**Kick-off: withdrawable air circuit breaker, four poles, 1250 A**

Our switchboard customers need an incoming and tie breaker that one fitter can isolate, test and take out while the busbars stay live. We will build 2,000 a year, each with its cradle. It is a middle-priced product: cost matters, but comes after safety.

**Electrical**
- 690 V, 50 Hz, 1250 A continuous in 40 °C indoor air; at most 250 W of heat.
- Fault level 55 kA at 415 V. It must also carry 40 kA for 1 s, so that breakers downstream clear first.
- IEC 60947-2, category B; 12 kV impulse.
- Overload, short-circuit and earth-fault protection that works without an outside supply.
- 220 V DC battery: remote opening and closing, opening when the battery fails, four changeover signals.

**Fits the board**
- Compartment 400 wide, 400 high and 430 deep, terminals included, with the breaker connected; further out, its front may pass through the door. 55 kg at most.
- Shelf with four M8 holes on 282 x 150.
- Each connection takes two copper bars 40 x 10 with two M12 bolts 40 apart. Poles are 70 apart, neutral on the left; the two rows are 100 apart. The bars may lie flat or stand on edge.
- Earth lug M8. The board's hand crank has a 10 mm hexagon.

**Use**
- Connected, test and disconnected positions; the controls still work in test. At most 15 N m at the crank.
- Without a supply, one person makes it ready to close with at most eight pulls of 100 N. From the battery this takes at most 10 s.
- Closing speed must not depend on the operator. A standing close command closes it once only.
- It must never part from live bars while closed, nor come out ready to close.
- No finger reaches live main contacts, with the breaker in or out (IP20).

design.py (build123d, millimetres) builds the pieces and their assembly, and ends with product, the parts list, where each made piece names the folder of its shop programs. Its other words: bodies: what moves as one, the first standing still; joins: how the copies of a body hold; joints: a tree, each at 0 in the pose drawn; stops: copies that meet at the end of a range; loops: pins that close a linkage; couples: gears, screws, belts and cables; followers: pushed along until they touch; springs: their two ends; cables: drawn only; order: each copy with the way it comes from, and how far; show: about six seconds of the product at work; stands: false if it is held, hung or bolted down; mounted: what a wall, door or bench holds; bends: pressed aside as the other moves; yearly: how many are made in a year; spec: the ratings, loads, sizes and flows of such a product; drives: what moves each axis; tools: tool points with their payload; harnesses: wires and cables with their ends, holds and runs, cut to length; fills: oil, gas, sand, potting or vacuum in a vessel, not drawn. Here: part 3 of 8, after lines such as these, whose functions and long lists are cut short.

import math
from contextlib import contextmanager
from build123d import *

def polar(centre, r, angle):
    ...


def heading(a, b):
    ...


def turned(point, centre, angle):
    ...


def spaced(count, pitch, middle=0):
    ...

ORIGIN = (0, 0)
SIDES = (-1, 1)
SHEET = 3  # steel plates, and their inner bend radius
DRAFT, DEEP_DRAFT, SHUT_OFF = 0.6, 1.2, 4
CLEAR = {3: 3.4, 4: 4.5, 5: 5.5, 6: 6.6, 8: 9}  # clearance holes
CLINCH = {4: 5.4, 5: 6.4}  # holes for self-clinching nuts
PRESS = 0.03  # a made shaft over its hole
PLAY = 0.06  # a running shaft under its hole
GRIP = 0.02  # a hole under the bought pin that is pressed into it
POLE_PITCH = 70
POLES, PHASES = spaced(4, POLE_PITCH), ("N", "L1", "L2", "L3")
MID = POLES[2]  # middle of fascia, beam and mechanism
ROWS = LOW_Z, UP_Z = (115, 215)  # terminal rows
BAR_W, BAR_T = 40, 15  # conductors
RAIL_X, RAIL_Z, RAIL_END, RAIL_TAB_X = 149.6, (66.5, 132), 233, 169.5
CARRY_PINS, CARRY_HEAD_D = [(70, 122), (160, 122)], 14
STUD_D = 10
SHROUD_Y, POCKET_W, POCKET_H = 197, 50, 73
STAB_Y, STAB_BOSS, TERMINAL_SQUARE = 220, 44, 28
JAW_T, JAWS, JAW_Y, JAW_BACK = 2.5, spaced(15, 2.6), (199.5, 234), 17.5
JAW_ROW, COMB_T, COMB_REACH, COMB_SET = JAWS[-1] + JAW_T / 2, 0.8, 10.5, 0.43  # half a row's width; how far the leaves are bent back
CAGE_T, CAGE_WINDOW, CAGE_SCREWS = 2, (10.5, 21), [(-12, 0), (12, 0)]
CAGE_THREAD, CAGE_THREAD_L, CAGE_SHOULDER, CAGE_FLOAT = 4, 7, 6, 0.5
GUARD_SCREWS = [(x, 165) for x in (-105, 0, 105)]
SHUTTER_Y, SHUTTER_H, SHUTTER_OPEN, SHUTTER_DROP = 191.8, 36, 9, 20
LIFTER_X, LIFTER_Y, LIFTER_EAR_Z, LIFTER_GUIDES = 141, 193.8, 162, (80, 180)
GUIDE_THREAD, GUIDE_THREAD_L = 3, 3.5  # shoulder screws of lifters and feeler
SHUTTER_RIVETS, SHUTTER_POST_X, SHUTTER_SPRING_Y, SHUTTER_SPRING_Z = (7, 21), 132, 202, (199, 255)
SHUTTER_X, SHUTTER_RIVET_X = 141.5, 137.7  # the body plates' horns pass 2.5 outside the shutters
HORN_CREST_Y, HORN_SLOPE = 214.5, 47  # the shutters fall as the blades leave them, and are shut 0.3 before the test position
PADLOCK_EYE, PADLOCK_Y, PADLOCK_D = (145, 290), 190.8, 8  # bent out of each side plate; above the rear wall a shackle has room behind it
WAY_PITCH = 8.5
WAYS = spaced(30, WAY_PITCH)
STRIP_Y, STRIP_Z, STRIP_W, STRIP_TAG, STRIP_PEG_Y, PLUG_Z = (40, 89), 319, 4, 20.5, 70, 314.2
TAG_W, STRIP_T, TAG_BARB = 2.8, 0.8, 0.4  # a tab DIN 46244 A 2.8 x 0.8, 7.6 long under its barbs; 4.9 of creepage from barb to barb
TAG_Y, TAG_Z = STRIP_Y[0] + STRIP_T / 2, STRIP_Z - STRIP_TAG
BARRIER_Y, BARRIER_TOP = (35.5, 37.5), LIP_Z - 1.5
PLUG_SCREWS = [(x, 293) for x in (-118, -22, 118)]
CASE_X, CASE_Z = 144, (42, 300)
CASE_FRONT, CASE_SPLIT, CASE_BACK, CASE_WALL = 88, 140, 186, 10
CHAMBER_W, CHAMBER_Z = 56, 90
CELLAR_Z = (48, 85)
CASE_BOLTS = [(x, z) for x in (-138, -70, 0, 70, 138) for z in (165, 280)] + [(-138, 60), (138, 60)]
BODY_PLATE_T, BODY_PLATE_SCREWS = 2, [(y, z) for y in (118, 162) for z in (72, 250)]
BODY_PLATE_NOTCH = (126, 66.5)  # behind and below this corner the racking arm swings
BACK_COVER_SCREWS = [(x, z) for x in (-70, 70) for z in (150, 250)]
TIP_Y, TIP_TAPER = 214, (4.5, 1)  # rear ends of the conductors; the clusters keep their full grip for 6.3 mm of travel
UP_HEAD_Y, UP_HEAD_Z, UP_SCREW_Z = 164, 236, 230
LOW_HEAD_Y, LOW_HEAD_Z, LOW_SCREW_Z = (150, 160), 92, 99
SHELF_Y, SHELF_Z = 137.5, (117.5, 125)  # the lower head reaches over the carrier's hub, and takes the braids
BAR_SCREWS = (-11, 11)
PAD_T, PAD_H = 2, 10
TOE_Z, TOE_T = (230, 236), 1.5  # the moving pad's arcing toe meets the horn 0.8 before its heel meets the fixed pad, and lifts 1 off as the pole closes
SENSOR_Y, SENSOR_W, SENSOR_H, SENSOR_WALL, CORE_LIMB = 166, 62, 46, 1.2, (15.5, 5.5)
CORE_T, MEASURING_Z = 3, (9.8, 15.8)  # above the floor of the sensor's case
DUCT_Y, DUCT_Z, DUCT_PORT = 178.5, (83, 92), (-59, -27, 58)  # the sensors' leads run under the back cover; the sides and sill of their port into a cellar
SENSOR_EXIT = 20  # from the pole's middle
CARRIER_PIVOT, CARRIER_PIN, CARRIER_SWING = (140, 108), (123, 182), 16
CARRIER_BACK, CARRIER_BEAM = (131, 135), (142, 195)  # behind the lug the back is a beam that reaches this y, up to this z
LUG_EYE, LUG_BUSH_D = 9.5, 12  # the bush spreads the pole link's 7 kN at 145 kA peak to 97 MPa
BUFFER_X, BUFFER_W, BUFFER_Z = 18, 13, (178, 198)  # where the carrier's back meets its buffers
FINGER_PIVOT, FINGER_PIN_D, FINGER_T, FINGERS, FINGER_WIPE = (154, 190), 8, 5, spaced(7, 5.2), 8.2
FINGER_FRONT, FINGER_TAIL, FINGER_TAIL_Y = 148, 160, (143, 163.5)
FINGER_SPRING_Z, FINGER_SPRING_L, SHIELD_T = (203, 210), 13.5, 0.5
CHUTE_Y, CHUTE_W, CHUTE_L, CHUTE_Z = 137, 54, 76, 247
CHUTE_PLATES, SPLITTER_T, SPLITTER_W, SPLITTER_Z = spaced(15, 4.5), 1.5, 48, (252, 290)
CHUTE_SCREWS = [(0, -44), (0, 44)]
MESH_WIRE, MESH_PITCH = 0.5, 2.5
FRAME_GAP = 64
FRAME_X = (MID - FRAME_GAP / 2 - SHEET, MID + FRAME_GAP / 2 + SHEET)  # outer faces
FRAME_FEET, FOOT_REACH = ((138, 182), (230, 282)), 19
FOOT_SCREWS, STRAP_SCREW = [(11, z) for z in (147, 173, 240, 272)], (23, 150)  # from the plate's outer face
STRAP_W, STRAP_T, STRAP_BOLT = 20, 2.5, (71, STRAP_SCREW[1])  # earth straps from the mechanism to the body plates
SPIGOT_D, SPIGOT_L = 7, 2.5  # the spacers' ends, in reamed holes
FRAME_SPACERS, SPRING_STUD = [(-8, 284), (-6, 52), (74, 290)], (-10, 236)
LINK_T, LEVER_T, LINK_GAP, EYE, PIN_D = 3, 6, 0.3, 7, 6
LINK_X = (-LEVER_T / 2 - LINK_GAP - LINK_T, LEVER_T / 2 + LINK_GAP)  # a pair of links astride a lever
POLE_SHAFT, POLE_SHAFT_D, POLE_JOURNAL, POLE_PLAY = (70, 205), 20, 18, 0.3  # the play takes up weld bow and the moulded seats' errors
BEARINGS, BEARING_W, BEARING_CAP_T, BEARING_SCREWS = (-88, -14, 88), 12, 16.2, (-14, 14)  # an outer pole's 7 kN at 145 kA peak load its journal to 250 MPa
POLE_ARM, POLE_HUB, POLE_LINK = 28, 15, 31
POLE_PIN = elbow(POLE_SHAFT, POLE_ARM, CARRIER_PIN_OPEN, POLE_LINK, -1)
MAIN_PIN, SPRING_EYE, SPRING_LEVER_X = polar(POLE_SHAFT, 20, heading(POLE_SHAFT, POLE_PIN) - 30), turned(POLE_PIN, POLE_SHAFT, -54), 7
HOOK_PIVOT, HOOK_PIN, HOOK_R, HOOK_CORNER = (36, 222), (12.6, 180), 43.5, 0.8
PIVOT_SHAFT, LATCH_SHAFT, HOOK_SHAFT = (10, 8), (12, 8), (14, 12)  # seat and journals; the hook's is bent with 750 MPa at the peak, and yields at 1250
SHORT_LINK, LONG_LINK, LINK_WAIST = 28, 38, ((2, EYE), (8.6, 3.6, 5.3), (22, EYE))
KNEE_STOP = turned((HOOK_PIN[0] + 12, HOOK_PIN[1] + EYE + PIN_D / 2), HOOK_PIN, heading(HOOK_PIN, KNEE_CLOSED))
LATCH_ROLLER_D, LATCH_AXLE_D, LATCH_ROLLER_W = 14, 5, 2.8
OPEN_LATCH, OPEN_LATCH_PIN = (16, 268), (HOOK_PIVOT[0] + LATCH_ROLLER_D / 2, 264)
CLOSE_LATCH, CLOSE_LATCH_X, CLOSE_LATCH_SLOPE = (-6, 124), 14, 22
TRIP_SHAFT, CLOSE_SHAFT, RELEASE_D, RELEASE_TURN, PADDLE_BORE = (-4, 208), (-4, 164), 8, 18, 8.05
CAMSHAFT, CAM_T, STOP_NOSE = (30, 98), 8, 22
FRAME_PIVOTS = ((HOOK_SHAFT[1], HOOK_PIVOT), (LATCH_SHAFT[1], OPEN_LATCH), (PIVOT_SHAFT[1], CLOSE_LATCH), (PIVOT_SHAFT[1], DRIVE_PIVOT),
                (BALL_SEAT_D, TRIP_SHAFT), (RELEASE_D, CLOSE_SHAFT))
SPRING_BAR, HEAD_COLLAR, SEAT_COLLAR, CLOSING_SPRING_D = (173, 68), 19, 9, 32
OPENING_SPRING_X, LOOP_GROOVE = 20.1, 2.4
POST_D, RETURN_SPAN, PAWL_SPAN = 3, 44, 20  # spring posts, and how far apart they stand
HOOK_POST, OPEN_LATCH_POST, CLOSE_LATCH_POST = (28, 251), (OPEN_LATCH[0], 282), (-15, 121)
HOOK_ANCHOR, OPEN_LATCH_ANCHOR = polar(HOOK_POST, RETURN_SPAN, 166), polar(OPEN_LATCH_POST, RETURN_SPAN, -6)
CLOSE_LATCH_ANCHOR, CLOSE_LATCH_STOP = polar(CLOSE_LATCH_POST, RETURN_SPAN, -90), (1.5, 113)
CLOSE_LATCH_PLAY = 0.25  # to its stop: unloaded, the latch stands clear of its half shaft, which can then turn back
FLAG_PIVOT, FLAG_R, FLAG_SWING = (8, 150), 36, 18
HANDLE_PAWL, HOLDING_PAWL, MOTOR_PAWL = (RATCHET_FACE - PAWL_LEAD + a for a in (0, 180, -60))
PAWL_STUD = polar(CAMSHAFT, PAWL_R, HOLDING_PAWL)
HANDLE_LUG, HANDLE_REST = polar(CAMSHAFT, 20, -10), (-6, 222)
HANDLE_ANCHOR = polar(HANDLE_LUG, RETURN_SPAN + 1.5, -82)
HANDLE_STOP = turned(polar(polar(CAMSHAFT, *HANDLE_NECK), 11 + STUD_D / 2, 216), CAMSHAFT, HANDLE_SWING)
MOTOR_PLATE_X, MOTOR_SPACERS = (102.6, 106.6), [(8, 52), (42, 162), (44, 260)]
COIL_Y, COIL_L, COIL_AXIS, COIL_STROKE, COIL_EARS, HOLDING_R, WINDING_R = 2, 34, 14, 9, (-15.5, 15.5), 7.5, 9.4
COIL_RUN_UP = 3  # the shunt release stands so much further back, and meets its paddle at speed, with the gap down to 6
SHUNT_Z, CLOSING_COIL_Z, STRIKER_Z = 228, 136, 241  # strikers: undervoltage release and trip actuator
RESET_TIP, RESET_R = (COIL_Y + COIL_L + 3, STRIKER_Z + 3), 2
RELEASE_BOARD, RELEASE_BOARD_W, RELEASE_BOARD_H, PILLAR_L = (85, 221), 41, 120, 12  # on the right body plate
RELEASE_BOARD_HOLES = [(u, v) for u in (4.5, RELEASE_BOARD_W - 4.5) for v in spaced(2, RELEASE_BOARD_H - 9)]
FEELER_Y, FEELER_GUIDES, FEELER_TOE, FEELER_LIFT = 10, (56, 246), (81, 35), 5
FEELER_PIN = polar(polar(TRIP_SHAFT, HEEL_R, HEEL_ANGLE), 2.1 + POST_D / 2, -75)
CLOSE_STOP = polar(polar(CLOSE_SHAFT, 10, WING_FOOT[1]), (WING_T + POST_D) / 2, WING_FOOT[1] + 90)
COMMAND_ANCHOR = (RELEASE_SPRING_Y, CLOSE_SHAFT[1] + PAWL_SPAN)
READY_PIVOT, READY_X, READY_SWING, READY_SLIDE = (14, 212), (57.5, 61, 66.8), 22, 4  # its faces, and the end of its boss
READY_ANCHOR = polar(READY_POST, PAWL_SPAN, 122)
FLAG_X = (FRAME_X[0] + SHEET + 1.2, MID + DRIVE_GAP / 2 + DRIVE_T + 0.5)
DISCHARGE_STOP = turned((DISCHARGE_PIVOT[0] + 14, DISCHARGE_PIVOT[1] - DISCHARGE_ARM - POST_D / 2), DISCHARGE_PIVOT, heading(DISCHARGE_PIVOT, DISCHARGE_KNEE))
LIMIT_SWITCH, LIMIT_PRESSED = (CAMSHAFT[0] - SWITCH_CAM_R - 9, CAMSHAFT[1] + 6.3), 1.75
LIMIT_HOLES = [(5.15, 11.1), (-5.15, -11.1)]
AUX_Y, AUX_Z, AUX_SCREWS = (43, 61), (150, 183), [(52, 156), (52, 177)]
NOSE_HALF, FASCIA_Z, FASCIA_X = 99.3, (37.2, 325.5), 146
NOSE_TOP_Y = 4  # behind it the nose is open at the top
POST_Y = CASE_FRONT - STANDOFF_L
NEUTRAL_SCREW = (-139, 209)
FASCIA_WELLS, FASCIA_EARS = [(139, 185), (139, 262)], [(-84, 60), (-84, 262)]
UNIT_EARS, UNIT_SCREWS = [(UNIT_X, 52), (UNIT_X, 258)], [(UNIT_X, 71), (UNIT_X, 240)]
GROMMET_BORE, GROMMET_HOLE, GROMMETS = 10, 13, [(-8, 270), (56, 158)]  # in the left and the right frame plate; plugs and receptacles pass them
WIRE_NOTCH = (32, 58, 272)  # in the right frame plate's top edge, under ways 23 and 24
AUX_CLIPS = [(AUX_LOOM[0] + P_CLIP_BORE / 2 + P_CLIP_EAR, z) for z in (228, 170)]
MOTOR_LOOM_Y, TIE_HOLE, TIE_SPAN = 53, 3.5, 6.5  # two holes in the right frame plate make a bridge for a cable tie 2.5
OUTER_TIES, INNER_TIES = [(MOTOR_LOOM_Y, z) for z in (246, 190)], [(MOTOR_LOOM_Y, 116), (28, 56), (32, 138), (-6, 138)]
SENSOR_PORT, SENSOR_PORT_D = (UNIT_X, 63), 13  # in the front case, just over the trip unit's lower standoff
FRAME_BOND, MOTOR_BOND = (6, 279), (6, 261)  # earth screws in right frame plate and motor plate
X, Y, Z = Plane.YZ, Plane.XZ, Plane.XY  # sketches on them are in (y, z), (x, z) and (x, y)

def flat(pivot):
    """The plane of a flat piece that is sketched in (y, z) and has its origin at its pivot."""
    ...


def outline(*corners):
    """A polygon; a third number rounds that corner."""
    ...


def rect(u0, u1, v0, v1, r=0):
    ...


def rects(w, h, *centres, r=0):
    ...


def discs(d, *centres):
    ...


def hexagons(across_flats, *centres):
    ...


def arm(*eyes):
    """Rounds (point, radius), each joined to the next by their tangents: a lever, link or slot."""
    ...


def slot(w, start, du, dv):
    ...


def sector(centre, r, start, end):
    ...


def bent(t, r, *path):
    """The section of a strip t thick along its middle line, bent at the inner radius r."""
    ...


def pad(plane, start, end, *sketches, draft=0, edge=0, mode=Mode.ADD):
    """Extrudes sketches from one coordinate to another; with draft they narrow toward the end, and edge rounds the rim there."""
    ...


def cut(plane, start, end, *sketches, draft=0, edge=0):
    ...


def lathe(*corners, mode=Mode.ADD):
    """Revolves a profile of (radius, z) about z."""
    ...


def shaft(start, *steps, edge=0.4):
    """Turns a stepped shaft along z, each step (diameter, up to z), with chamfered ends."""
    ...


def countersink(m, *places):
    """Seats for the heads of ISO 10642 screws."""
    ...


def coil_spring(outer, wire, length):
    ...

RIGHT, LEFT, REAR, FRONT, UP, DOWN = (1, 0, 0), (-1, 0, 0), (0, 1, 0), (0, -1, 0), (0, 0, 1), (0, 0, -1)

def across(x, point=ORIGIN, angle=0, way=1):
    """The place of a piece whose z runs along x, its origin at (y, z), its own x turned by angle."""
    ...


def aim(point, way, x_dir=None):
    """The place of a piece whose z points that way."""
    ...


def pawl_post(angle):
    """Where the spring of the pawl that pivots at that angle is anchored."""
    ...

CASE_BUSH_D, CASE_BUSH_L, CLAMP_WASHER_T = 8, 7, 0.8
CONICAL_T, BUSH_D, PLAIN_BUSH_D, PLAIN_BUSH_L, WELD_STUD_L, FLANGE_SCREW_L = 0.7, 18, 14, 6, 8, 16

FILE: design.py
def make_cluster_cage():
    """Ties the two combs together and floats on its screws, so that a blade that is high or low meets the same force."""
    half = JAW_ROW + 0.1
    with BuildPart() as part:
        pad(Z, 0, CAGE_T, rects(46, 62, r=3))
        cut(Z, 0, CAGE_T, *[rect(-half, half, s * CAGE_WINDOW[0], s * CAGE_WINDOW[1]) for s in SIDES],
            *[slot(CAGE_SHOULDER + 0.2, (u, v - CAGE_FLOAT), 0, 2 * CAGE_FLOAT) for u, v in CAGE_SCREWS])
    return part.part


def make_cage_screw():
    under = CAGE_T + 0.1
    with BuildPart() as part:
        shaft(-CAGE_THREAD_L, (CAGE_THREAD, 0), (CAGE_SHOULDER, under), (10, under + 2.4), edge=0.3)
        cut(Z, under + 1.2, under + 2.4, rects(12, 1.2))
    return part.part


def make_cluster_spring():
    """A bowed comb: its saddle snaps under the cage's bar, and two leaves press on each finger with 28 N each, at 950 MPa."""
    y, foot, saddle = STAB_Y - CAGE_T / 2, JAW_BACK + COMB_T / 2 - COMB_SET, CAGE_WINDOW[1] - COMB_T / 2
    half = [(1.4, saddle), (3.8, saddle + 0.45), (COMB_REACH, foot - 0.25), (COMB_REACH + 3, foot + 0.7)]
    with BuildPart() as part:
        pad(X, -JAW_ROW, JAW_ROW, bent(COMB_T, 4 * COMB_T, *[(y + s * u, z) for s in SIDES for u, z in half[::s]]))
        cut(Z, JAW_BACK - 1, saddle + 2, *[rect(x - 0.5, x + 0.5, y + s * 5.4, y + s * 18) for x in spaced(len(JAWS) - 1, JAWS[1] - JAWS[0]) for s in SIDES])
    return part.part


def make_guard():
    with BuildPart() as part:
        pad(Z, 0, 2, rect(-133.5, 133.5, LOW_Z - POCKET_H / 2 - 4, UP_Z + POCKET_H / 2 + 4, 4))
        cut(Z, 0, 2, rects(BAR_W + 4, BAR_T + 4, *[(x, z) for x in POLES for z in ROWS], r=2), discs(4, *GUARD_SCREWS))
    return part.part


def make_shutter():
    with BuildPart() as part:
        pad(Z, 0, 2, rect(-SHUTTER_X, SHUTTER_X, 0, SHUTTER_H, 2))
        cut(Z, 0, 2, discs(3.1, *[(s * SHUTTER_RIVET_X, v) for s in SIDES for v in SHUTTER_RIVETS]))
    return part.part

def make_shutter_lifter():
    """Links both shutters. Its ear rides on the body plate's horn, so an empty cradle stays shut. Its slots have 1 mm of side play.
    Shut, its top lies just under the padlock's eye."""
    low, neck, throat = LIFTER_GUIDES[0] - 8, SHUTTER_X - LIFTER_X, LIFTER_EAR_Z - SHUTTER_DROP - 7
    top = PADLOCK_EYE[1] - PADLOCK_D / 2 - 0.3 + SHUTTER_DROP
    with BuildPart() as part:
        pad(Z, -SHEET / 2, SHEET / 2, outline((-7, low, 2), (7, low, 2), (7, throat - 5, 2), (neck, throat, 2), (neck, LIFTER_EAR_Z, 1.5), (7, LIFTER_EAR_Z),
                                              (7, top, 2), (-7, top, 2)))
        cut(Z, -SHEET, SHEET, *[rect(-3.5, 3.5, z - 3.1, z + SHUTTER_DROP + 3.1, 3) for z in LIFTER_GUIDES], discs(POST_D, (0, SHUTTER_SPRING_Z[1])),
            discs(3.1, *[(SHUTTER_RIVET_X - LIFTER_X, z + SHUTTER_OPEN + v) for z in ROWS for v in SHUTTER_RIVETS]))
    return part.part


def make_guide_screw():
    with BuildPart() as part:
        shaft(-GUIDE_THREAD_L, (GUIDE_THREAD, 0), (6, 3.4), (10, 5.8), edge=0.3)
        cut(Z, 4.6, 5.8, rects(12, 1.2))
    return part.part


def make_shutter_spring():  # pulls
    return coil_spring(5, 0.4, SHUTTER_SPRING_Z[1] - SHUTTER_SPRING_Z[0] - POST_D)


# ---------------------------------------------------------------- case and poles
def cellars():
    """Cored pockets under the chambers; the wide one takes the closing spring."""
    return [rect(a, b, CELLAR_Z[0], CELLAR_Z[1] + more, 3) for a, b, more in ((-133, -76, 0), (-68, -11, 0), (FRAME_X[0] - 4, FRAME_X[1] + 4, 1), (81, 133, 0))]


def tongues(play):
    """They locate the halves, shield the bolts, and lengthen the creepage path from pole to pole."""
    walls = spaced(len(POLES) - 1, POLE_PITCH)
    return [discs(9 + 2 * play, *[p for p in CASE_BOLTS if p[0] in walls]),
            *[rect(x - 2 - play, x + 2 + play, CHAMBER_Z - play, CASE_Z[1] - 4 + play, 1) for x in walls]]


def beside_frame(*points):
    return [(x + s * out, z) for x, s in zip(FRAME_X, SIDES) for out, z in points]


def link_window(x):
    """Only as large as links, pin and lever need: the arc gas is to leave through the chute."""
    half = [(7.2, 166), (7.2, 173), (9.3, 173), (9.3, 197.8), (4, 197.8), (4, 207.5)]
    return outline(*[(x + u, z, 0.9) for u, z in half], *[(x - u, z, 0.9) for u, z in half[::-1]])


def case_inserts():
    """In the front wall: for the mechanism's feet and the pole shaft's bearings, and for the standoffs."""
    feet = beside_frame(*FOOT_SCREWS, STRAP_SCREW)
    bearings = [(x, POLE_SHAFT[1] + v) for x in BEARINGS for v in BEARING_SCREWS]
    return feet, bearings, [NEUTRAL_SCREW, *FASCIA_WELLS, *FASCIA_EARS, *UNIT_EARS]


def side_insert_holes():
    for s in SIDES:
        cut(X, s * (CASE_X - 6.5), s * CASE_X, discs(6, *BODY_PLATE_SCREWS))
    cut(Z, CASE_Z[1] - 11, CASE_Z[1], discs(2.9, *[(x, CHUTE_Y + v) for x in POLES for _, v in CHUTE_SCREWS]))


def make_front_case():
    inside = CASE_FRONT + CASE_WALL
    feet, bearings, standoffs = case_inserts()
    with BuildPart() as part:
        pad(Y, CASE_SPLIT, CASE_FRONT, rect(-CASE_X, CASE_X, *CASE_Z, 3), draft=DRAFT)
        cut(Y, CASE_SPLIT, inside, *[rect(x - CHAMBER_W / 2, x + CHAMBER_W / 2, CHAMBER_Z, CASE_Z[1] + 5, 2) for x in POLES], *cellars(), draft=DRAFT, edge=1.2)
        cut(Y, CASE_SPLIT, CASE_FRONT, cellars()[2], discs(SENSOR_PORT_D, SENSOR_PORT), draft=DRAFT)
        cut(Y, inside, CASE_FRONT, *map(link_window, POLES), draft=DRAFT)
        cut(Y, CASE_SPLIT, CASE_SPLIT - 5.3, *tongues(0.15), draft=DRAFT)
        cut(Y, CASE_SPLIT, CASE_FRONT, discs(CLEAR[4] + 1, *CASE_BOLTS), draft=DRAFT)
        cut(Y, CASE_FRONT, CASE_FRONT + 5, discs(7.6, *CASE_BOLTS), draft=DRAFT)
        cut(Y, CASE_FRONT, CASE_FRONT + CASE_BUSH_L + 0.5, discs(CASE_BUSH_D - 0.8, *feet, *bearings))
        cut(Y, CASE_FRONT, CASE_FRONT + 6.5, discs(4, *standoffs, *PLUG_SCREWS, *AUX_CLIPS))
        for x in POLES:
            cut(X, x - 31.2, x + 31.2, discs(8, CARRIER_PIVOT))
        side_insert_holes()
    return part.part


def make_rear_case():
    inside, half = CASE_BACK - CASE_WALL, CHAMBER_W / 2
    with BuildPart() as part:
        pad(Y, CASE_SPLIT, CASE_BACK, rect(-CASE_X, CASE_X, *CASE_Z, 3), draft=DRAFT)
        pad(Y, CASE_SPLIT, CASE_SPLIT - 5, *tongues(0), draft=DRAFT)
        cut(Y, CASE_SPLIT, LOW_HEAD_Y[1], *[rect(x - half, x + half, CHAMBER_Z, 160, 2) for x in POLES], draft=DRAFT)
        cut(Y, CASE_SPLIT, inside, *[rect(x - half, x + half, LOW_Z + 30, CASE_Z[1] + 5, 2) for x in POLES], *cellars(), draft=DRAFT, edge=1.2)
        for x in POLES:  # room for the braids
            cut(X, x - BAR_W / 2, x + BAR_W / 2, outline((LOW_HEAD_Y[1], LOW_Z + 15), (LOW_HEAD_Y[1] + 5, LOW_Z + 31), (LOW_HEAD_Y[1], LOW_Z + 31)))
        cut(Y, inside - 2, CASE_BACK - 3.5, rects(FRAME_X[1] - FRAME_X[0] + 7, 25, (MID, SPRING_BAR[1]), r=2), draft=DRAFT)  # for the frame plates' tails
        cut(Y, CASE_BACK, SENSOR_Y, rects(SENSOR_W + 1, SENSOR_H + 1, *[(x, LOW_Z) for x in POLES], r=3), draft=DRAFT)
        cut(Y, CASE_BACK, DUCT_Y, rect(POLES[0] + SENSOR_EXIT - 4, POLES[3] + SENSOR_EXIT + 4, *DUCT_Z, 1), draft=DRAFT)
        cut(Y, CASE_BACK, inside - 1, rect(*DUCT_PORT, CELLAR_Z[1] - 0.5, 1), draft=DRAFT)
        cut(Y, CASE_BACK, LOW_HEAD_Y[1], rects(BAR_W + 1, BAR_T + 1, *[(x, z) for x in POLES for z in ROWS]), draft=DRAFT)
        for y, z in ((CASE_BACK, UP_SCREW_Z), (SENSOR_Y, LOW_SCREW_Z)):
            holes = [(x + u, z) for x in POLES for u in BAR_SCREWS]
            cut(Y, y - CASE_WALL, y, discs(CLEAR[5], *holes))
            countersink(5, *[aim((x, y, z), REAR) for x, _ in holes])
        cut(Y, CASE_SPLIT - 5, CASE_BACK, discs(CLEAR[4] + 0.9, *CASE_BOLTS), draft=DRAFT)
        cut(Y, CASE_BACK, inside, hexagons(7.4, *CASE_BOLTS), draft=DRAFT)
        cut(Y, CASE_BACK, CASE_BACK - 9, discs(2.4, *BACK_COVER_SCREWS))
        for x in POLES:
            cut(X, x - 31.2, x + 31.2, discs(8, CARRIER_PIVOT))
        side_insert_holes()
    return part.part


def make_back_cover():
    with BuildPart() as part:
        pad(Z, 0, 1.5, rect(2 - CASE_X, CASE_X - 2, CASE_Z[0] + 8, CASE_Z[1] - 10, 4))
        cut(Z, 0, 1.5, rects(BAR_W + 2, BAR_T + 2, *[(x, z) for x in POLES for z in ROWS], r=2), discs(3.4, *BACK_COVER_SCREWS))
    return part.part


def on_release_board(u, v):
    return RELEASE_BOARD[0] - u, RELEASE_BOARD[1] + v


def make_body_plate():
    """Its horn lifts the shutters; the ramp begins 3 below the shut lifter's ear."""
    fall, (heel, instep), sole = SHUTTER_DROP + 3, BODY_PLATE_NOTCH, FASCIA_Z[0] + 1
    tip = HORN_CREST_Y + fall / math.tan(math.radians(HORN_SLOPE))
    horn = [(CASE_BACK, LIFTER_EAR_Z - fall - 2, 3), (tip, LIFTER_EAR_Z - fall - 2, 1), (tip, LIFTER_EAR_Z - fall, 1),
            (HORN_CREST_Y, LIFTER_EAR_Z, 4), (CASE_BACK, LIFTER_EAR_Z, 3)]
    with BuildPart() as part:
        pad(Z, 0, BODY_PLATE_T, outline((POST_Y, sole, 3), (heel, sole, 3), (heel + 10, instep, 5), (CASE_BACK, instep, 3), *horn, (CASE_BACK, CASE_Z[1] - 12, 3),
                                        (110, CASE_Z[1] - 12, 5), (92, CASE_Z[1] + 10, 5), (POST_Y, CASE_Z[1] + 10, 3)))
        cut(Z, 0, BODY_PLATE_T, discs(CLEAR[5], *BODY_PLATE_SCREWS, STRAP_BOLT), discs(8, *CARRY_PINS),
            discs(CLEAR[3], *AUX_SCREWS, *[on_release_board(*p) for p in RELEASE_BOARD_HOLES]), discs(20, (72, CASE_Z[1] - 10)))  # lifting eye
    return part.part


def make_carry_pin():
    """Collar and head straddle the rail, and their bevels lead it in."""
    gap, r, rim = RAIL_X - CASE_X - BODY_PLATE_T, STUD_D / 2, CARRY_HEAD_D / 2
    near, far, end = gap - 0.2, gap + SHEET + 0.3, gap + 2 * SHEET - 0.2
    with BuildPart() as part:
        lathe((0, -BODY_PLATE_T), (3.7, -BODY_PLATE_T), (4, 0.3 - BODY_PLATE_T), (4, 0), (rim, 0), (rim, near - 1), (rim - 1, near), (r, near),
              (r, far), (rim - 1, far), (rim, far + 1), (rim, end - 0.3), (rim - 0.3, end), (0, end))
    return part.part


def earth_strap(s):
    """50 mm2 of copper from the mechanism's foot to the body plate on side s."""
    (x, z), side, y = beside_frame(STRAP_SCREW)[s > 0], s * (CASE_X - STRAP_T / 2), CASE_FRONT - SHEET - STRAP_T / 2
    with BuildPart() as part:
        pad(Z, z - STRAP_W / 2, z + STRAP_W / 2, bent(STRAP_T, STRAP_T, (x - 7 * s, y), (side, y), (side, STRAP_BOLT[0] - 9)))
        cut(Y, y - STRAP_T, y + STRAP_T, discs(CLEAR[5], (x, z)))
        cut(X, side - STRAP_T, side + STRAP_T, discs(CLINCH[5], STRAP_BOLT))
    return part.part


def make_left_earth_strap():
    return earth_strap(-1)


def make_right_earth_strap():
    return earth_strap(1)


def blade():
    """The end of a conductor that enters its cluster."""
    long, deep = TIP_TAPER
    return [(TIP_Y - long, BAR_T / 2), (TIP_Y, BAR_T / 2 - deep, 1), (TIP_Y, deep - BAR_T / 2, 1), (TIP_Y - long, -BAR_T / 2)]


def make_upper_conductor():
    back, top = CASE_BACK - CASE_WALL, UP_HEAD_Z - UP_Z
    with BuildPart() as part:
        pad(X, -BAR_W / 2, BAR_W / 2, outline(*blade(), (UP_HEAD_Y, -BAR_T / 2), (UP_HEAD_Y, top), (back, top), (back, BAR_T / 2)))
        cut(Y, UP_HEAD_Y, back, discs(5, *[(u, UP_SCREW_Z - UP_Z) for u in BAR_SCREWS]))
    return part.part


def make_lower_conductor():
    (front, back), low = LOW_HEAD_Y, LOW_HEAD_Z - LOW_Z
    under, top = (z - LOW_Z for z in SHELF_Z)
    with BuildPart() as part:
        pad(X, -BAR_W / 2, BAR_W / 2, outline(*blade(), (back, -BAR_T / 2), (back, low), (front, low), (front, under, 2), (SHELF_Y, under), (SHELF_Y, top),
                                              (back, top), (back, BAR_T / 2)))
        cut(Y, front, back, discs(5, *[(u, LOW_SCREW_Z - LOW_Z) for u in BAR_SCREWS]))
    return part.part


def make_fixed_pad():
    with BuildPart() as part:
        pad(Z, 0, PAD_T, rects(BAR_W - 2, PAD_H, r=0.5))
    return part.part


def make_arc_horn():
    t = 1.5
    y = UP_HEAD_Y - t / 2
    with BuildPart() as part:
        pad(X, -18, 18, bent(t, t, (y, UP_Z + 9), (y, UP_HEAD_Z + 2), polar((y, UP_HEAD_Z + 2), 9, 45)))
    return part.part


def make_carrier():
    """Drawn upright, as it stands when closed."""
    (front, back), (py, pz), top = CARRIER_BACK, CARRIER_PIVOT, UP_Z + 3
    inner, outer, rear = FINGERS[-1] + FINGER_T / 2 + 0.1, 25, FINGER_PIVOT[0] + 9
    with BuildPart() as part:
        pad(Y, front, rear, rect(-outer, outer, pz - 8, top), draft=DRAFT)
        pad(X, -outer, outer, outline((front, pz - 8), (py + 7, pz - 7.5, 6), (py + 7, FINGER_TAIL - 12, 5), (rear, FINGER_PIVOT[1] - 6, 5),
                                      (rear, FINGER_PIVOT[1] + 8, 5), (rear - 6, top - 1, 2), (front, top)), mode=Mode.INTERSECT)
        cut(Y, rear, back, *[rect(-inner - 0.3, inner + 0.3, *z) for z in ((pz + 7, FINGER_TAIL + 1), (CARRIER_BEAM[1], top + 2))], draft=DRAFT)
        cut(Y, rear, CARRIER_BEAM[0], rect(-inner - 0.3, inner + 0.3, FINGER_TAIL + 6, top + 2), draft=DRAFT)
        cut(Y, rear, back, rect(-BAR_W / 2 - 0.8, BAR_W / 2 + 0.8, pz + 7, SHELF_Z[1] + 4), draft=DRAFT)  # for the lower conductor's shelf
        pad(Y, front, back, *[rect(s * (outer - 1), s * (CHAMBER_W / 2 - 1), pz + 11, top - 3) for s in SIDES], draft=DRAFT)  # wings, against the arc gas
        cut(Y, rear, FINGER_TAIL_Y[0], rect(-inner - 0.3, inner + 0.3, FINGER_TAIL - 2, FINGER_TAIL + 9), draft=DRAFT)  # the rib that stops the fingers' tails
        pad(Y, back, back + 3, discs(3, *[(x, z) for x in FINGERS for z in FINGER_SPRING_Z]), draft=3)  # spring pips
        with BuildPart(mode=Mode.PRIVATE) as lug:
            pad(Y, front, CARRIER_PIN[0] - LUG_EYE, rects(LEVER_T + 0.2, 70, (0, CARRIER_PIN[1] - 6)), draft=DRAFT)
            pad(X, -LEVER_T, LEVER_T, arm((CARRIER_PIN, LUG_EYE), ((front + 24, CARRIER_PIN[1] - 4), 33)), mode=Mode.INTERSECT)
        add(lug.part)
        cut(X, -outer, outer, discs(8.1, CARRIER_PIVOT), discs(LUG_BUSH_D, CARRIER_PIN), discs(FINGER_PIN_D - GRIP, FINGER_PIVOT))
    return part.part


def make_lug_bush():
    with BuildPart() as part:
        shaft(-LEVER_T / 2, (LUG_BUSH_D + PRESS, LEVER_T / 2), edge=0.2)
        cut(Z, -LEVER_T, LEVER_T, discs(PIN_D))
    return part.part


def make_opening_buffer():
    """A wedge of 90 Shore A on the chamber's front wall; the eight give about 1 mm to the 5 J of an opening stroke."""
    wall = CASE_FRONT + CASE_WALL
    low, high = (turned((CARRIER_BACK[0], z), CARRIER_PIVOT, CARRIER_SWING) for z in BUFFER_Z)
    with BuildPart() as part:
        pad(Z, 0, BUFFER_W, outline((wall, low[1]), (*low, 1), (*high, 1), (wall, high[1])))
    return part.part


def make_carrier_pin():
    with BuildPart() as part:
        shaft(-31, (8 - PLAY, 31))
    return part.part


def make_carrier_washer():
    with BuildPart() as part:
        lathe((4.2, 0), (8, 0), (8, 2.6), (4.2, 2.6))
    return part.part


def make_finger():
    """Drawn leaning on its stop; the contact side stands upright when the pole is closed."""
    (front, back), seat = FINGER_TAIL_Y, UP_HEAD_Y - 2 * PAD_T
    lean = lambda y, z, r=0: (*turned((y, z), FINGER_PIVOT, -FINGER_WIPE), r)
    notches = [p for z in FINGER_SPRING_Z[::-1] for p in ((FINGER_FRONT, z + 3.4), (FINGER_FRONT + 1, z + 2.7), (FINGER_FRONT + 1, z - 2.7), (FINGER_FRONT, z - 3.4))]
    with BuildPart() as part:
        pad(flat(FINGER_PIVOT), -FINGER_T / 2, FINGER_T / 2, outline(
            (front, FINGER_PIVOT[1] + 2, 4), (front, FINGER_TAIL), (back, FINGER_TAIL), (back, FINGER_PIVOT[1] + 4, 10), lean(seat, UP_Z - 12),
            lean(seat, UP_HEAD_Z + 2, 1.5), lean(seat - 7.5, UP_HEAD_Z + 2, 3), (FINGER_FRONT, UP_Z + 2), *notches, (FINGER_FRONT, FINGER_PIVOT[1] + 8)))
        cut(Z, -FINGER_T, FINGER_T, discs(FINGER_PIN_D + 0.1))
    return part.part


def make_moving_pad():
    """A rocking contact, pressed in one: the toe makes first, breaks last and draws the arc; the heel stays clean and carries the current."""
    heel, (low, high), waist = (PAD_H - 1) / 2, (z - UP_Z for z in TOE_Z), PAD_T / 2
    with BuildPart() as part:
        pad(Y, -FINGER_T / 2, FINGER_T / 2, outline((-heel, 0), (high, 0), (high, TOE_T), (low, TOE_T), (low - 1, waist), (heel + 1, waist), (heel, PAD_T), (-heel, PAD_T)))
    return part.part


def make_spring_shield():
    """Pinched under the springs; its hood keeps the arc's spatter off them."""
    y, top, half = CARRIER_BACK[1] + SHIELD_T / 2, FINGER_SPRING_Z[1] + 6.5, FINGERS[-1] + FINGER_T / 2
    with BuildPart() as part:
        pad(X, -half, half, bent(SHIELD_T, 1, (y, FINGER_SPRING_Z[0] - 6), (y, top), (y + 7, top)))
        cut(Y, y - 1, y + 1, discs(3.2, *[(x, z) for x in FINGERS for z in FINGER_SPRING_Z]))
    return part.part


def make_finger_spring():  # free length 15, 13 N/mm
    return coil_spring(5, 0.9, FINGER_SPRING_L)


def link(length, t):
    with BuildPart() as part:
        pad(Z, 0, t, slot(2 * EYE, ORIGIN, length, 0))
        cut(Z, 0, t, discs(PIN_D, ORIGIN, (length, 0)))
    return part.part


def make_pole_link():
    return link(POLE_LINK, LINK_T)


def make_link_pin():
    grip = -LINK_X[0] + 0.05
    with BuildPart() as part:
        shaft(-grip - 1.5, (9, -grip), (PIN_D - PLAY, grip), (5, grip + 0.75), (PIN_D - PLAY, grip + 2), edge=0.3)
    return part.part


def make_sensor_case():
    """Its tunnel is a CT window 1 mm over the bar."""
    depth, w, h = CASE_BACK - SENSOR_Y - 0.1, BAR_W + 1, BAR_T + 1
    with BuildPart() as part:
        pad(Z, depth, 0, rects(SENSOR_W, SENSOR_H, r=3), draft=DRAFT)
        cut(Z, depth, SENSOR_WALL, rects(SENSOR_W - 2 * SENSOR_WALL, SENSOR_H - 2 * SENSOR_WALL, r=1.8), draft=DRAFT, edge=0.4)
        pad(Z, SENSOR_WALL, depth, rects(w + 2 * SENSOR_WALL + 0.4, h + 2 * SENSOR_WALL + 0.4, r=1.5), draft=DRAFT)
        cut(Z, 0, depth, rects(w + 0.4, h + 0.4, r=0.6), draft=DRAFT)
        cut(Z, depth, depth - 5, rects(5, 6, (SENSOR_EXIT, SENSOR_H / 2)), draft=DRAFT)
    return part.part


def make_sensor_lid():
    """Bedded in the potting, which fills the case to its rim."""
    with BuildPart() as part:
        pad(Z, 0, 1, rects(SENSOR_W - 2 * SENSOR_WALL - 0.4, SENSOR_H - 2 * SENSOR_WALL - 0.4, r=2))
        cut(Z, 0, 1, rects(BAR_W + 2 * SENSOR_WALL + 1.6, BAR_T + 2 * SENSOR_WALL + 1.6, r=1.5))
    return part.part


def ring(w, h, build, low, high, r):
    with BuildPart() as part:
        pad(Z, low, high, rects(w + build, h + build, r=r + build / 2))
        cut(Z, low, high, rects(w - build, h - build, r=r - build / 2))
    return part.part


def make_sensor_core():
    return ring(51, 31, 5, CORE_LIMB[1] - CORE_T / 2, CORE_LIMB[1] + CORE_T / 2, 5)


def make_supply_winding():
    with BuildPart() as part:
        pad(X, -18, 18, rects(10.6, CORE_T + 5.6, CORE_LIMB, r=3))
        cut(X, -18, 18, rects(5, CORE_T, CORE_LIMB))
    return part.part


def make_measuring_former():
    return ring(51, 31, 4, MEASURING_Z[0] + 1, MEASURING_Z[1] - 1, 8)


def make_measuring_winding():
    """The air-core winding, a shell all round its former."""
    with BuildPart() as part:
        add(ring(51, 31, 6, *MEASURING_Z, 8))
        add(make_measuring_former(), mode=Mode.SUBTRACT)
        cut(Z, MEASURING_Z[1] - 1, MEASURING_Z[1], discs(1.5, (13, CORE_LIMB[0])))  # between its first and last turn
    return part.part


def make_chute_housing():
    top = CASE_Z[1] + 3
    with BuildPart() as part:
        pad(Z, CASE_Z[1], CHUTE_Z, rects(CHUTE_W + 0.6, CHUTE_L + 1, r=2), draft=DRAFT)
        pad(Z, CASE_Z[1], top, rects(POLE_PITCH - 6, CASE_BACK - CASE_FRONT - 1, r=3), draft=DRAFT)
        cut(Z, top, CHUTE_Z, rects(SPLITTER_W - 2, CHUTE_L - 5, r=1), draft=DRAFT)
        cut(Z, top, SPLITTER_Z[1], rects(SPLITTER_W + 1.6, CHUTE_L - 5, r=1), draft=DRAFT)
        cut(Z, SPLITTER_Z[1], SPLITTER_Z[0], rects(SPLITTER_W + 1, SPLITTER_T + 0.9, *[(0, v) for v in CHUTE_PLATES]), draft=DRAFT)
        cut(Z, CASE_Z[1], top, discs(4, *CHUTE_SCREWS))
    return part.part


def make_splitter():
    half, h = SPLITTER_W / 2, SPLITTER_Z[1] - SPLITTER_Z[0]
    with BuildPart() as part:
        pad(Z, -SPLITTER_T / 2, SPLITTER_T / 2, outline((-half, 0, 0.8), (-16, 0, 1), (0, 14, 1), (2, 23, 1), (5, 23, 1), (6, 12, 1),
                                                        (16, 0, 1), (half, 0, 0.8), (half, h, 1), (-half, h, 1)))  # the notch lies left and right in turn
    return part.part


def make_arc_runner():
    h = SPLITTER_Z[1] - SPLITTER_Z[0]
    with BuildPart() as part:
        pad(Z, -SPLITTER_T / 2, SPLITTER_T / 2, rect(-SPLITTER_W / 2, SPLITTER_W / 2, 0, h, 0.8))
        pad(X, -12, 12, bent(SPLITTER_T, SPLITTER_T, (2, 0), (-2, 0), polar((-2, 0), 8, 120)))
    return part.part


def make_chute_filter():
    with BuildPart() as part:
        pad(Z, 0, 2, rects(SPLITTER_W + 0.6, CHUTE_L - 6, r=2))
        cut(Z, 0, 2, *[slot(4.6, (x, v), 15, 0) for x in (-19, 4) for v in spaced(8, 8.2)])
    return part.part


def make_chute_lid():
    seat, skirt = CASE_Z[1] + 3, SPLITTER_Z[1] + 2
    with BuildPart() as part:
        pad(Z, seat, seat + 3, rects(POLE_PITCH - 6, CASE_BACK - CASE_FRONT - 1, r=3), draft=DRAFT)
        pad(Z, seat, skirt, rects(SPLITTER_W + 1, CHUTE_L - 5.6, r=2), draft=DRAFT)
        cut(Z, skirt, seat, rects(SPLITTER_W - 5, CHUTE_L - 11.6, r=1.5), draft=DRAFT, edge=1.2)  # cooling space
        cut(Z, seat, seat + 3, *[slot(5, (-18, v), 36, 0) for v in spaced(7, 8.5)], discs(4, *CHUTE_SCREWS))
    return part.part


def make_chute_mesh():
    """Woven wire, cemented under the lid. Should it come loose, the filter still keeps it off the splitters."""
    w = MESH_WIRE
    with BuildPart() as part:
        pad(Z, 0, 1.2 * w, rects(38, w, *[(0, v) for v in spaced(25, MESH_PITCH)]))
        pad(Z, 0.8 * w, 2 * w, rects(w, 60.5, *[(u, 0) for u in spaced(16, MESH_PITCH)]))
    return part.part


def make_control_plug():
    """Apron and barrier make a closed tray of the fascia's open top, which stands in front of the top cover in the test position."""
    half, top, wall_y, foot = WAYS[-1] + WAY_PITCH / 2 + 1.5, PLUG_Z, CASE_FRONT - 3, CASE_Z[1] - 13
    lean, apron = (top - 3.7 - PLUG_SCREWS[0][1]) * math.tan(math.radians(DRAFT)), NOSE_HALF - 5
    with BuildPart() as bracket:  # a tab between two gussets
        pad(X, -10, 10, outline((STRIP_Y[0] + 8, top - 3.7), (CASE_FRONT, top - 3.7), (CASE_FRONT, foot), (wall_y - 1, foot)))
        pad(Z, top - 3.7, foot, rect(-10, 10, STRIP_Y[0], STRIP_Y[1]) - rect(-7.8, 7.8, 0, wall_y - lean), draft=DRAFT, mode=Mode.INTERSECT)
    with BuildPart() as part:
        pad(Z, top - 3.7, top, rect(-half, half, STRIP_Y[0] + 2, STRIP_Y[1]), draft=DRAFT)
        pad(Z, top - 2, top - 6, rect(0.5 - half, half - 0.5, STRIP_Y[0] - 2, STRIP_Y[0] + 3.5), draft=DRAFT)
        pad(Z, top - 4.4, top - 2.4, rect(MID - apron, MID + apron, NOSE_TOP_Y - 4, STRIP_Y[0] - 1), draft=DRAFT)
        pad(Z, top - 2.4, BARRIER_TOP, rect(MID - apron + 0.1, MID + apron - 0.1, *BARRIER_Y), draft=DRAFT)
        cut(Z, top - 6, top, *[rects(TAG_W + 0.1, STRIP_T, (x, TAG_Y)) for x in WAYS])  # grips the strips' tags
        with Locations(*[(x, 0) for x, _ in PLUG_SCREWS]):
            add(bracket.part)
        pad(Z, top, STRIP_Z - STRIP_T, *[rect(x - 1.5, x + 1.5, STRIP_Y[0] + 2.2, STRIP_Y[1] - 0.2) for x in WAYS], draft=DRAFT)  # the block's ribs run between these lands
        pad(Z, STRIP_Z - STRIP_T, STRIP_Z - 0.2, rects(1.2, 3, *[(x, STRIP_PEG_Y) for x in WAYS]))
        cut(Y, wall_y - 1, CASE_FRONT, discs(4, *PLUG_SCREWS))  # wide, for the shrinkage of two mouldings
    return part.part


def make_control_strip():
    """Two barbs on its tag snap under the plug's rail. Its tapered tail finds the block's ribs from 2.5 mm aside."""
    half, neck, rail, end = STRIP_W / 2, TAG_W / 2, PLUG_Z - 6.05, STRIP_Y[1]
    level, faces = STRIP_Z - STRIP_T / 2, (STRIP_Y[0], STRIP_Y[0] + STRIP_T)
    with BuildPart() as part:
        pad(X, -half, half, bent(STRIP_T, 1, (end, level), (TAG_Y, level), (TAG_Y, TAG_Z)))
        cut(Y, *faces, *[outline((s * (neck - 0.5), TAG_Z), (s * half, TAG_Z), (s * half, PLUG_Z), (s * neck, PLUG_Z), (s * neck, TAG_Z + 0.8)) for s in SIDES])
        pad(Y, *faces, *[outline((s * neck, rail), (s * (neck + TAG_BARB), rail), (s * neck, rail - 2)) for s in SIDES])
        cut(Z, STRIP_Z - STRIP_T, STRIP_Z, slot(1.4, (0, STRIP_PEG_Y - 1.5), 0, 3), *[outline((s * half, end - 3), (s * half, end), (s * (half - 0.7), end)) for s in SIDES])
    return part.part

# ---------------------------------------------------------------- mechanism
def frame_plate(way, posts, holes, pillars=()):
    """A side plate from its outer face inward, with two feet bent outward."""
    x, back = -way * SHEET / 2, CASE_FRONT - 0.5
    faces = (0, -way * SHEET)
    with BuildPart() as part:
        pad(X, *faces, outline((-20, 42, 3), (back, 42, 3), (back, SPRING_BAR[1] - 11), (SPRING_BAR[0] + 8, SPRING_BAR[1] - 11, 5),
                               (SPRING_BAR[0] + 8, SPRING_BAR[1] + 11, 5), (back, SPRING_BAR[1] + 11), (back, 298, 3), (-20, 298, 12)))
        for low, high in FRAME_FEET:
            cut(X, *faces, rect(CASE_FRONT - 8, CASE_FRONT, low - 3, high + 3))
            pad(Z, low, high, bent(SHEET, SHEET, (x, CASE_FRONT - 10), (x, CASE_FRONT - SHEET / 2), (way * FOOT_REACH, CASE_FRONT - SHEET / 2)))
        pad(Y, CASE_FRONT - SHEET, CASE_FRONT, rects(16, STRAP_W, (way * STRAP_SCREW[0], STRAP_SCREW[1]), r=2))  # a lug for the earth strap
        cut(Y, CASE_FRONT - SHEET, CASE_FRONT, discs(CLEAR[5], *[(way * out, z) for out, z in (*FOOT_SCREWS, STRAP_SCREW)]))
        cut(X, *faces, slot(POLE_SHAFT_D + 3, POLE_SHAFT, 30, 0), discs(BUSH_D, CAMSHAFT), discs(SPIGOT_D, *FRAME_SPACERS, SPRING_BAR),
            *[discs(*bore) for bore in FRAME_PIVOTS], discs(4 - GRIP, FLAG_PIVOT), discs(GROMMET_HOLE, GROMMETS[way > 0]), discs(POST_D, *posts), *holes)
        for p in pillars:
            cut(X, *faces, discs(CLEAR[4], p))
            countersink(4, across(faces[1], p, 0, -way))
    return part.part


def coil_front(z):
    return COIL_Y + COIL_RUN_UP * (z == SHUNT_Z)


def coil_holes(z):
    return [(coil_front(z) + COIL_L / 2, z + v) for v in COIL_EARS]


def limit_holes():
    return [(LIMIT_SWITCH[0] + u, LIMIT_SWITCH[1] + v) for u, v in LIMIT_HOLES]


def tie_holes():
    """Each pair lies across the wires."""
    return [polar((y, z), s * TIE_SPAN / 2, 0 if y == MOTOR_LOOM_Y else 90) for y, z in OUTER_TIES + INNER_TIES for s in SIDES]


def make_left_frame_plate():
    return frame_plate(-1, [HOOK_ANCHOR, OPEN_LATCH_ANCHOR, CLOSE_LATCH_ANCHOR, CLOSE_LATCH_STOP],
                       [discs(GUIDE_THREAD, *[(FEELER_Y, z) for z in FEELER_GUIDES]), discs(CLEAR[5], SPRING_STUD),
                        discs(9, SPRING_EYE), slot(5, FEELER_PIN, 0, FEELER_LIFT)])


def make_right_frame_plate():
    return frame_plate(1, [HANDLE_ANCHOR, pawl_post(HOLDING_PAWL), DISCHARGE_STOP, CLOSE_STOP, COMMAND_ANCHOR, READY_ANCHOR],
                       [discs(3, *coil_holes(STRIKER_Z), *limit_holes()), discs(CLEAR[5], HANDLE_REST, HANDLE_STOP), slot(6.2, READY_PIVOT, 0, -READY_SLIDE),
                        discs(4, FRAME_BOND), discs(TIE_HOLE, *tie_holes()), rect(*WIRE_NOTCH, CASE_Z[1] + 5, 5)], [*MOTOR_SPACERS, PAWL_STUD])


def make_frame_spacer():
    """Its spigots bring the two plates' bearings into line."""
    with BuildPart() as part:
        shaft(-SPIGOT_L, (SPIGOT_D - PLAY / 2, 0), (10 + PRESS, FRAME_GAP), (SPIGOT_D - PLAY / 2, FRAME_GAP + SPIGOT_L), edge=0.3)
        cut(Z, -SPIGOT_L, 10, discs(5))
        cut(Z, FRAME_GAP - 10, FRAME_GAP + SPIGOT_L, discs(5))
    return part.part


def make_spring_stud():
    """The opening spring hangs in its groove; its end is the opening latch's rest, just past the trip shaft."""
    groove, end = (x - FRAME_X[0] - SHEET for x in (OPENING_SPRING_X, MID + LEVER_T / 2 + 1))
    with BuildPart() as part:
        shaft(0, (10, groove - LOOP_GROOVE / 2), (7, groove + LOOP_GROOVE / 2), (10, end))
        cut(Z, 0, 10, discs(5))
    return part.part


def make_spring_peg():
    """Along z as along x in the mechanism. One end leads the position flag, the groove takes the opening spring's loop."""
    with BuildPart() as part:
        shaft(FLAG_X[0] - 0.2, (PIN_D, OPENING_SPRING_X - LOOP_GROOVE / 2), (4, OPENING_SPRING_X + LOOP_GROOVE / 2), (PIN_D, OPENING_SPRING_X + 4))
    return part.part


def pivot_shaft(seat, journal):
    """Turns in both frame plates; its lever is pressed on."""
    half = FRAME_GAP / 2 - 0.1
    with BuildPart() as part:
        shaft(-half - SHEET, (journal - PLAY, -half), (seat + PRESS, half), (journal - PLAY, half + SHEET))
    return part.part


def make_pivot_shaft():
    return pivot_shaft(*PIVOT_SHAFT)


def make_latch_shaft():
    return pivot_shaft(*LATCH_SHAFT)


def make_hook_shaft():
    return pivot_shaft(*HOOK_SHAFT)


def make_pole_shaft():
    steps = [step for x in BEARINGS for step in ((POLE_SHAFT_D, x - BEARING_W / 2 - 0.2), (POLE_JOURNAL - POLE_PLAY, x + BEARING_W / 2 + 0.2))]
    with BuildPart() as part:
        shaft(POLES[0] - 9, *steps, (POLE_SHAFT_D, POLES[3] + 9), edge=1)
    return part.part


def make_pole_lever():
    with BuildPart() as part:
        pad(Z, 0, LEVER_T, arm((ORIGIN, POLE_HUB), ((POLE_ARM, 0), EYE)))
        cut(Z, 0, LEVER_T, discs(POLE_SHAFT_D + 0.1), discs(PIN_D - GRIP, (POLE_ARM, 0)))
    return part.part


def make_main_lever():
    """The middle pole's lever, with an eye for the toggle."""
    with BuildPart() as part:
        pad(flat(POLE_SHAFT), 0, LEVER_T, arm((POLE_PIN, EYE), (POLE_SHAFT, POLE_HUB), (MAIN_PIN, EYE)))
        cut(flat(POLE_SHAFT), 0, LEVER_T, discs(POLE_SHAFT_D + 0.1, POLE_SHAFT), discs(PIN_D, POLE_PIN, MAIN_PIN))
    return part.part


def make_bearing_half(depth=CASE_FRONT - POLE_SHAFT[0]):
    with BuildPart() as part:
        pad(Z, -BEARING_W / 2, BEARING_W / 2, outline((0, -20), (depth, -20, 1), (depth, 20, 1), (0, 20)))
        cut(Z, -BEARING_W, BEARING_W, discs(POLE_JOURNAL))
        cut(X, 0, depth, discs(CLEAR[5], *[(v, 0) for v in BEARING_SCREWS]))
    return part.part


def make_bearing_cap():
    return make_bearing_half(BEARING_CAP_T)


def make_long_link():
    """Waisted behind the knee: the push pin runs on clear of it, so that the closing buffers take the blow."""
    with BuildPart() as part:
        add(link(LONG_LINK, LINK_T))
        cut(Z, 0, LINK_T, discs(PIN_D + 0.1, (LONG_LINK, 0)), *[outline(*[(u, s * v, *r) for u, v, *r in LINK_WAIST]) for s in SIDES])
    return part.part


def make_short_link():
    return link(SHORT_LINK, LEVER_T)


def make_hook():
    """Carries the toggle's front end and its stop; the opening latch holds its upright face.
    As the breaker trips, its reset pin draws the actuator's plunger back onto its core."""
    with BuildSketch() as head:
        add(sector(HOOK_PIVOT, HOOK_R, 90, 122))
        fillet(head.vertices().sort_by(Axis.Y)[-1], HOOK_CORNER)
    with BuildPart() as part:
        pad(flat(HOOK_PIVOT), 0, LINK_T, arm((RESET_TIP, 6), (HOOK_PIVOT, 13), (KNEE_STOP, 7.5), (HOOK_PIN, EYE)), head.sketch,
            arm((HOOK_PIVOT, 12), (polar(HOOK_PIVOT, 24, 106), 6)))
        cut(flat(HOOK_PIVOT), 0, LINK_T, discs(HOOK_SHAFT[0], HOOK_PIVOT), discs(PIN_D - GRIP, KNEE_STOP), discs(PIN_D, HOOK_PIN), discs(POST_D, HOOK_POST),
            discs(2 * RESET_R - GRIP, RESET_TIP))
    return part.part


def latch_tail(pivot, release):
    """The arm of a latch whose tip rests on the front edge of a half shaft."""
    way, reach = heading(pivot, release), math.dist(pivot, release) - 0.3
    hand = 1 if release[1] > pivot[1] else -1
    near, far = (polar(pivot, reach, way + hand * math.degrees(math.asin(off / reach))) for off in (RELEASE_D / 2, RELEASE_D / 2 + 5))
    return outline(near, polar(far, -0.3, way), polar(pivot, 7.5, way + hand * 90), polar(pivot, 5, way - hand * 90), polar(near, -8, way))


def make_opening_latch():
    with BuildPart() as part:
        pad(flat(OPEN_LATCH), 0, LEVER_T, arm((OPEN_LATCH_POST, 4), (OPEN_LATCH, 10.5), (OPEN_LATCH_PIN, 6.5)), latch_tail(OPEN_LATCH, TRIP_SHAFT))
        cut(flat(OPEN_LATCH), 0, LEVER_T, discs(LATCH_SHAFT[0], OPEN_LATCH), discs(LATCH_AXLE_D + 0.1, OPEN_LATCH_PIN), discs(POST_D, OPEN_LATCH_POST))
    return part.part


def make_latch_roller():
    """Pressed on each end of an axle that turns in the opening latch; they roll off the hook."""
    with BuildPart() as part:
        shaft(0, (LATCH_ROLLER_D, LATCH_ROLLER_W), edge=0.2)
        cut(Z, 0, LATCH_ROLLER_W, discs(LATCH_AXLE_D - GRIP))
    return part.part


def make_closing_latch():
    touch = polar(polar(CAMSHAFT, STOP_NOSE, 180), 4, 270 - CLOSE_LATCH_SLOPE)
    tip, root, back = polar(touch, 1.8, -CLOSE_LATCH_SLOPE), polar(touch, -7, -CLOSE_LATCH_SLOPE), CLOSE_LATCH_STOP[0] - POST_D / 2 - CLOSE_LATCH_PLAY
    with BuildPart() as part:
        pad(flat(CLOSE_LATCH), 0, LEVER_T, arm((CLOSE_LATCH, 8.5), (CLOSE_LATCH_POST, 4)), latch_tail(CLOSE_LATCH, CLOSE_SHAFT),
            outline((back, CLOSE_LATCH[1]), (back, root[1], 1), (*tip, 0.5), (tip[0] - 2, tip[1] - 5, 2), (back - 8, tip[1] - 3, 4), (back - 11, CLOSE_LATCH[1])))
        cut(flat(CLOSE_LATCH), 0, LEVER_T, discs(10, CLOSE_LATCH), discs(POST_D, CLOSE_LATCH_POST))
    return part.part


def half_shaft(centre, latch, notch_x, hand):
    """Cuts a shaft to half its section where the latch passes."""
    face = heading(centre, latch) - hand * RELEASE_TURN
    cut(Z, notch_x - 1, notch_x + LEVER_T + 1, sector(ORIGIN, RELEASE_D, face - 90, face + 90))


def cross_holes(*places):
    cut(X, -RELEASE_D, RELEASE_D, discs(POST_D, *[(0, x) for x in places]))
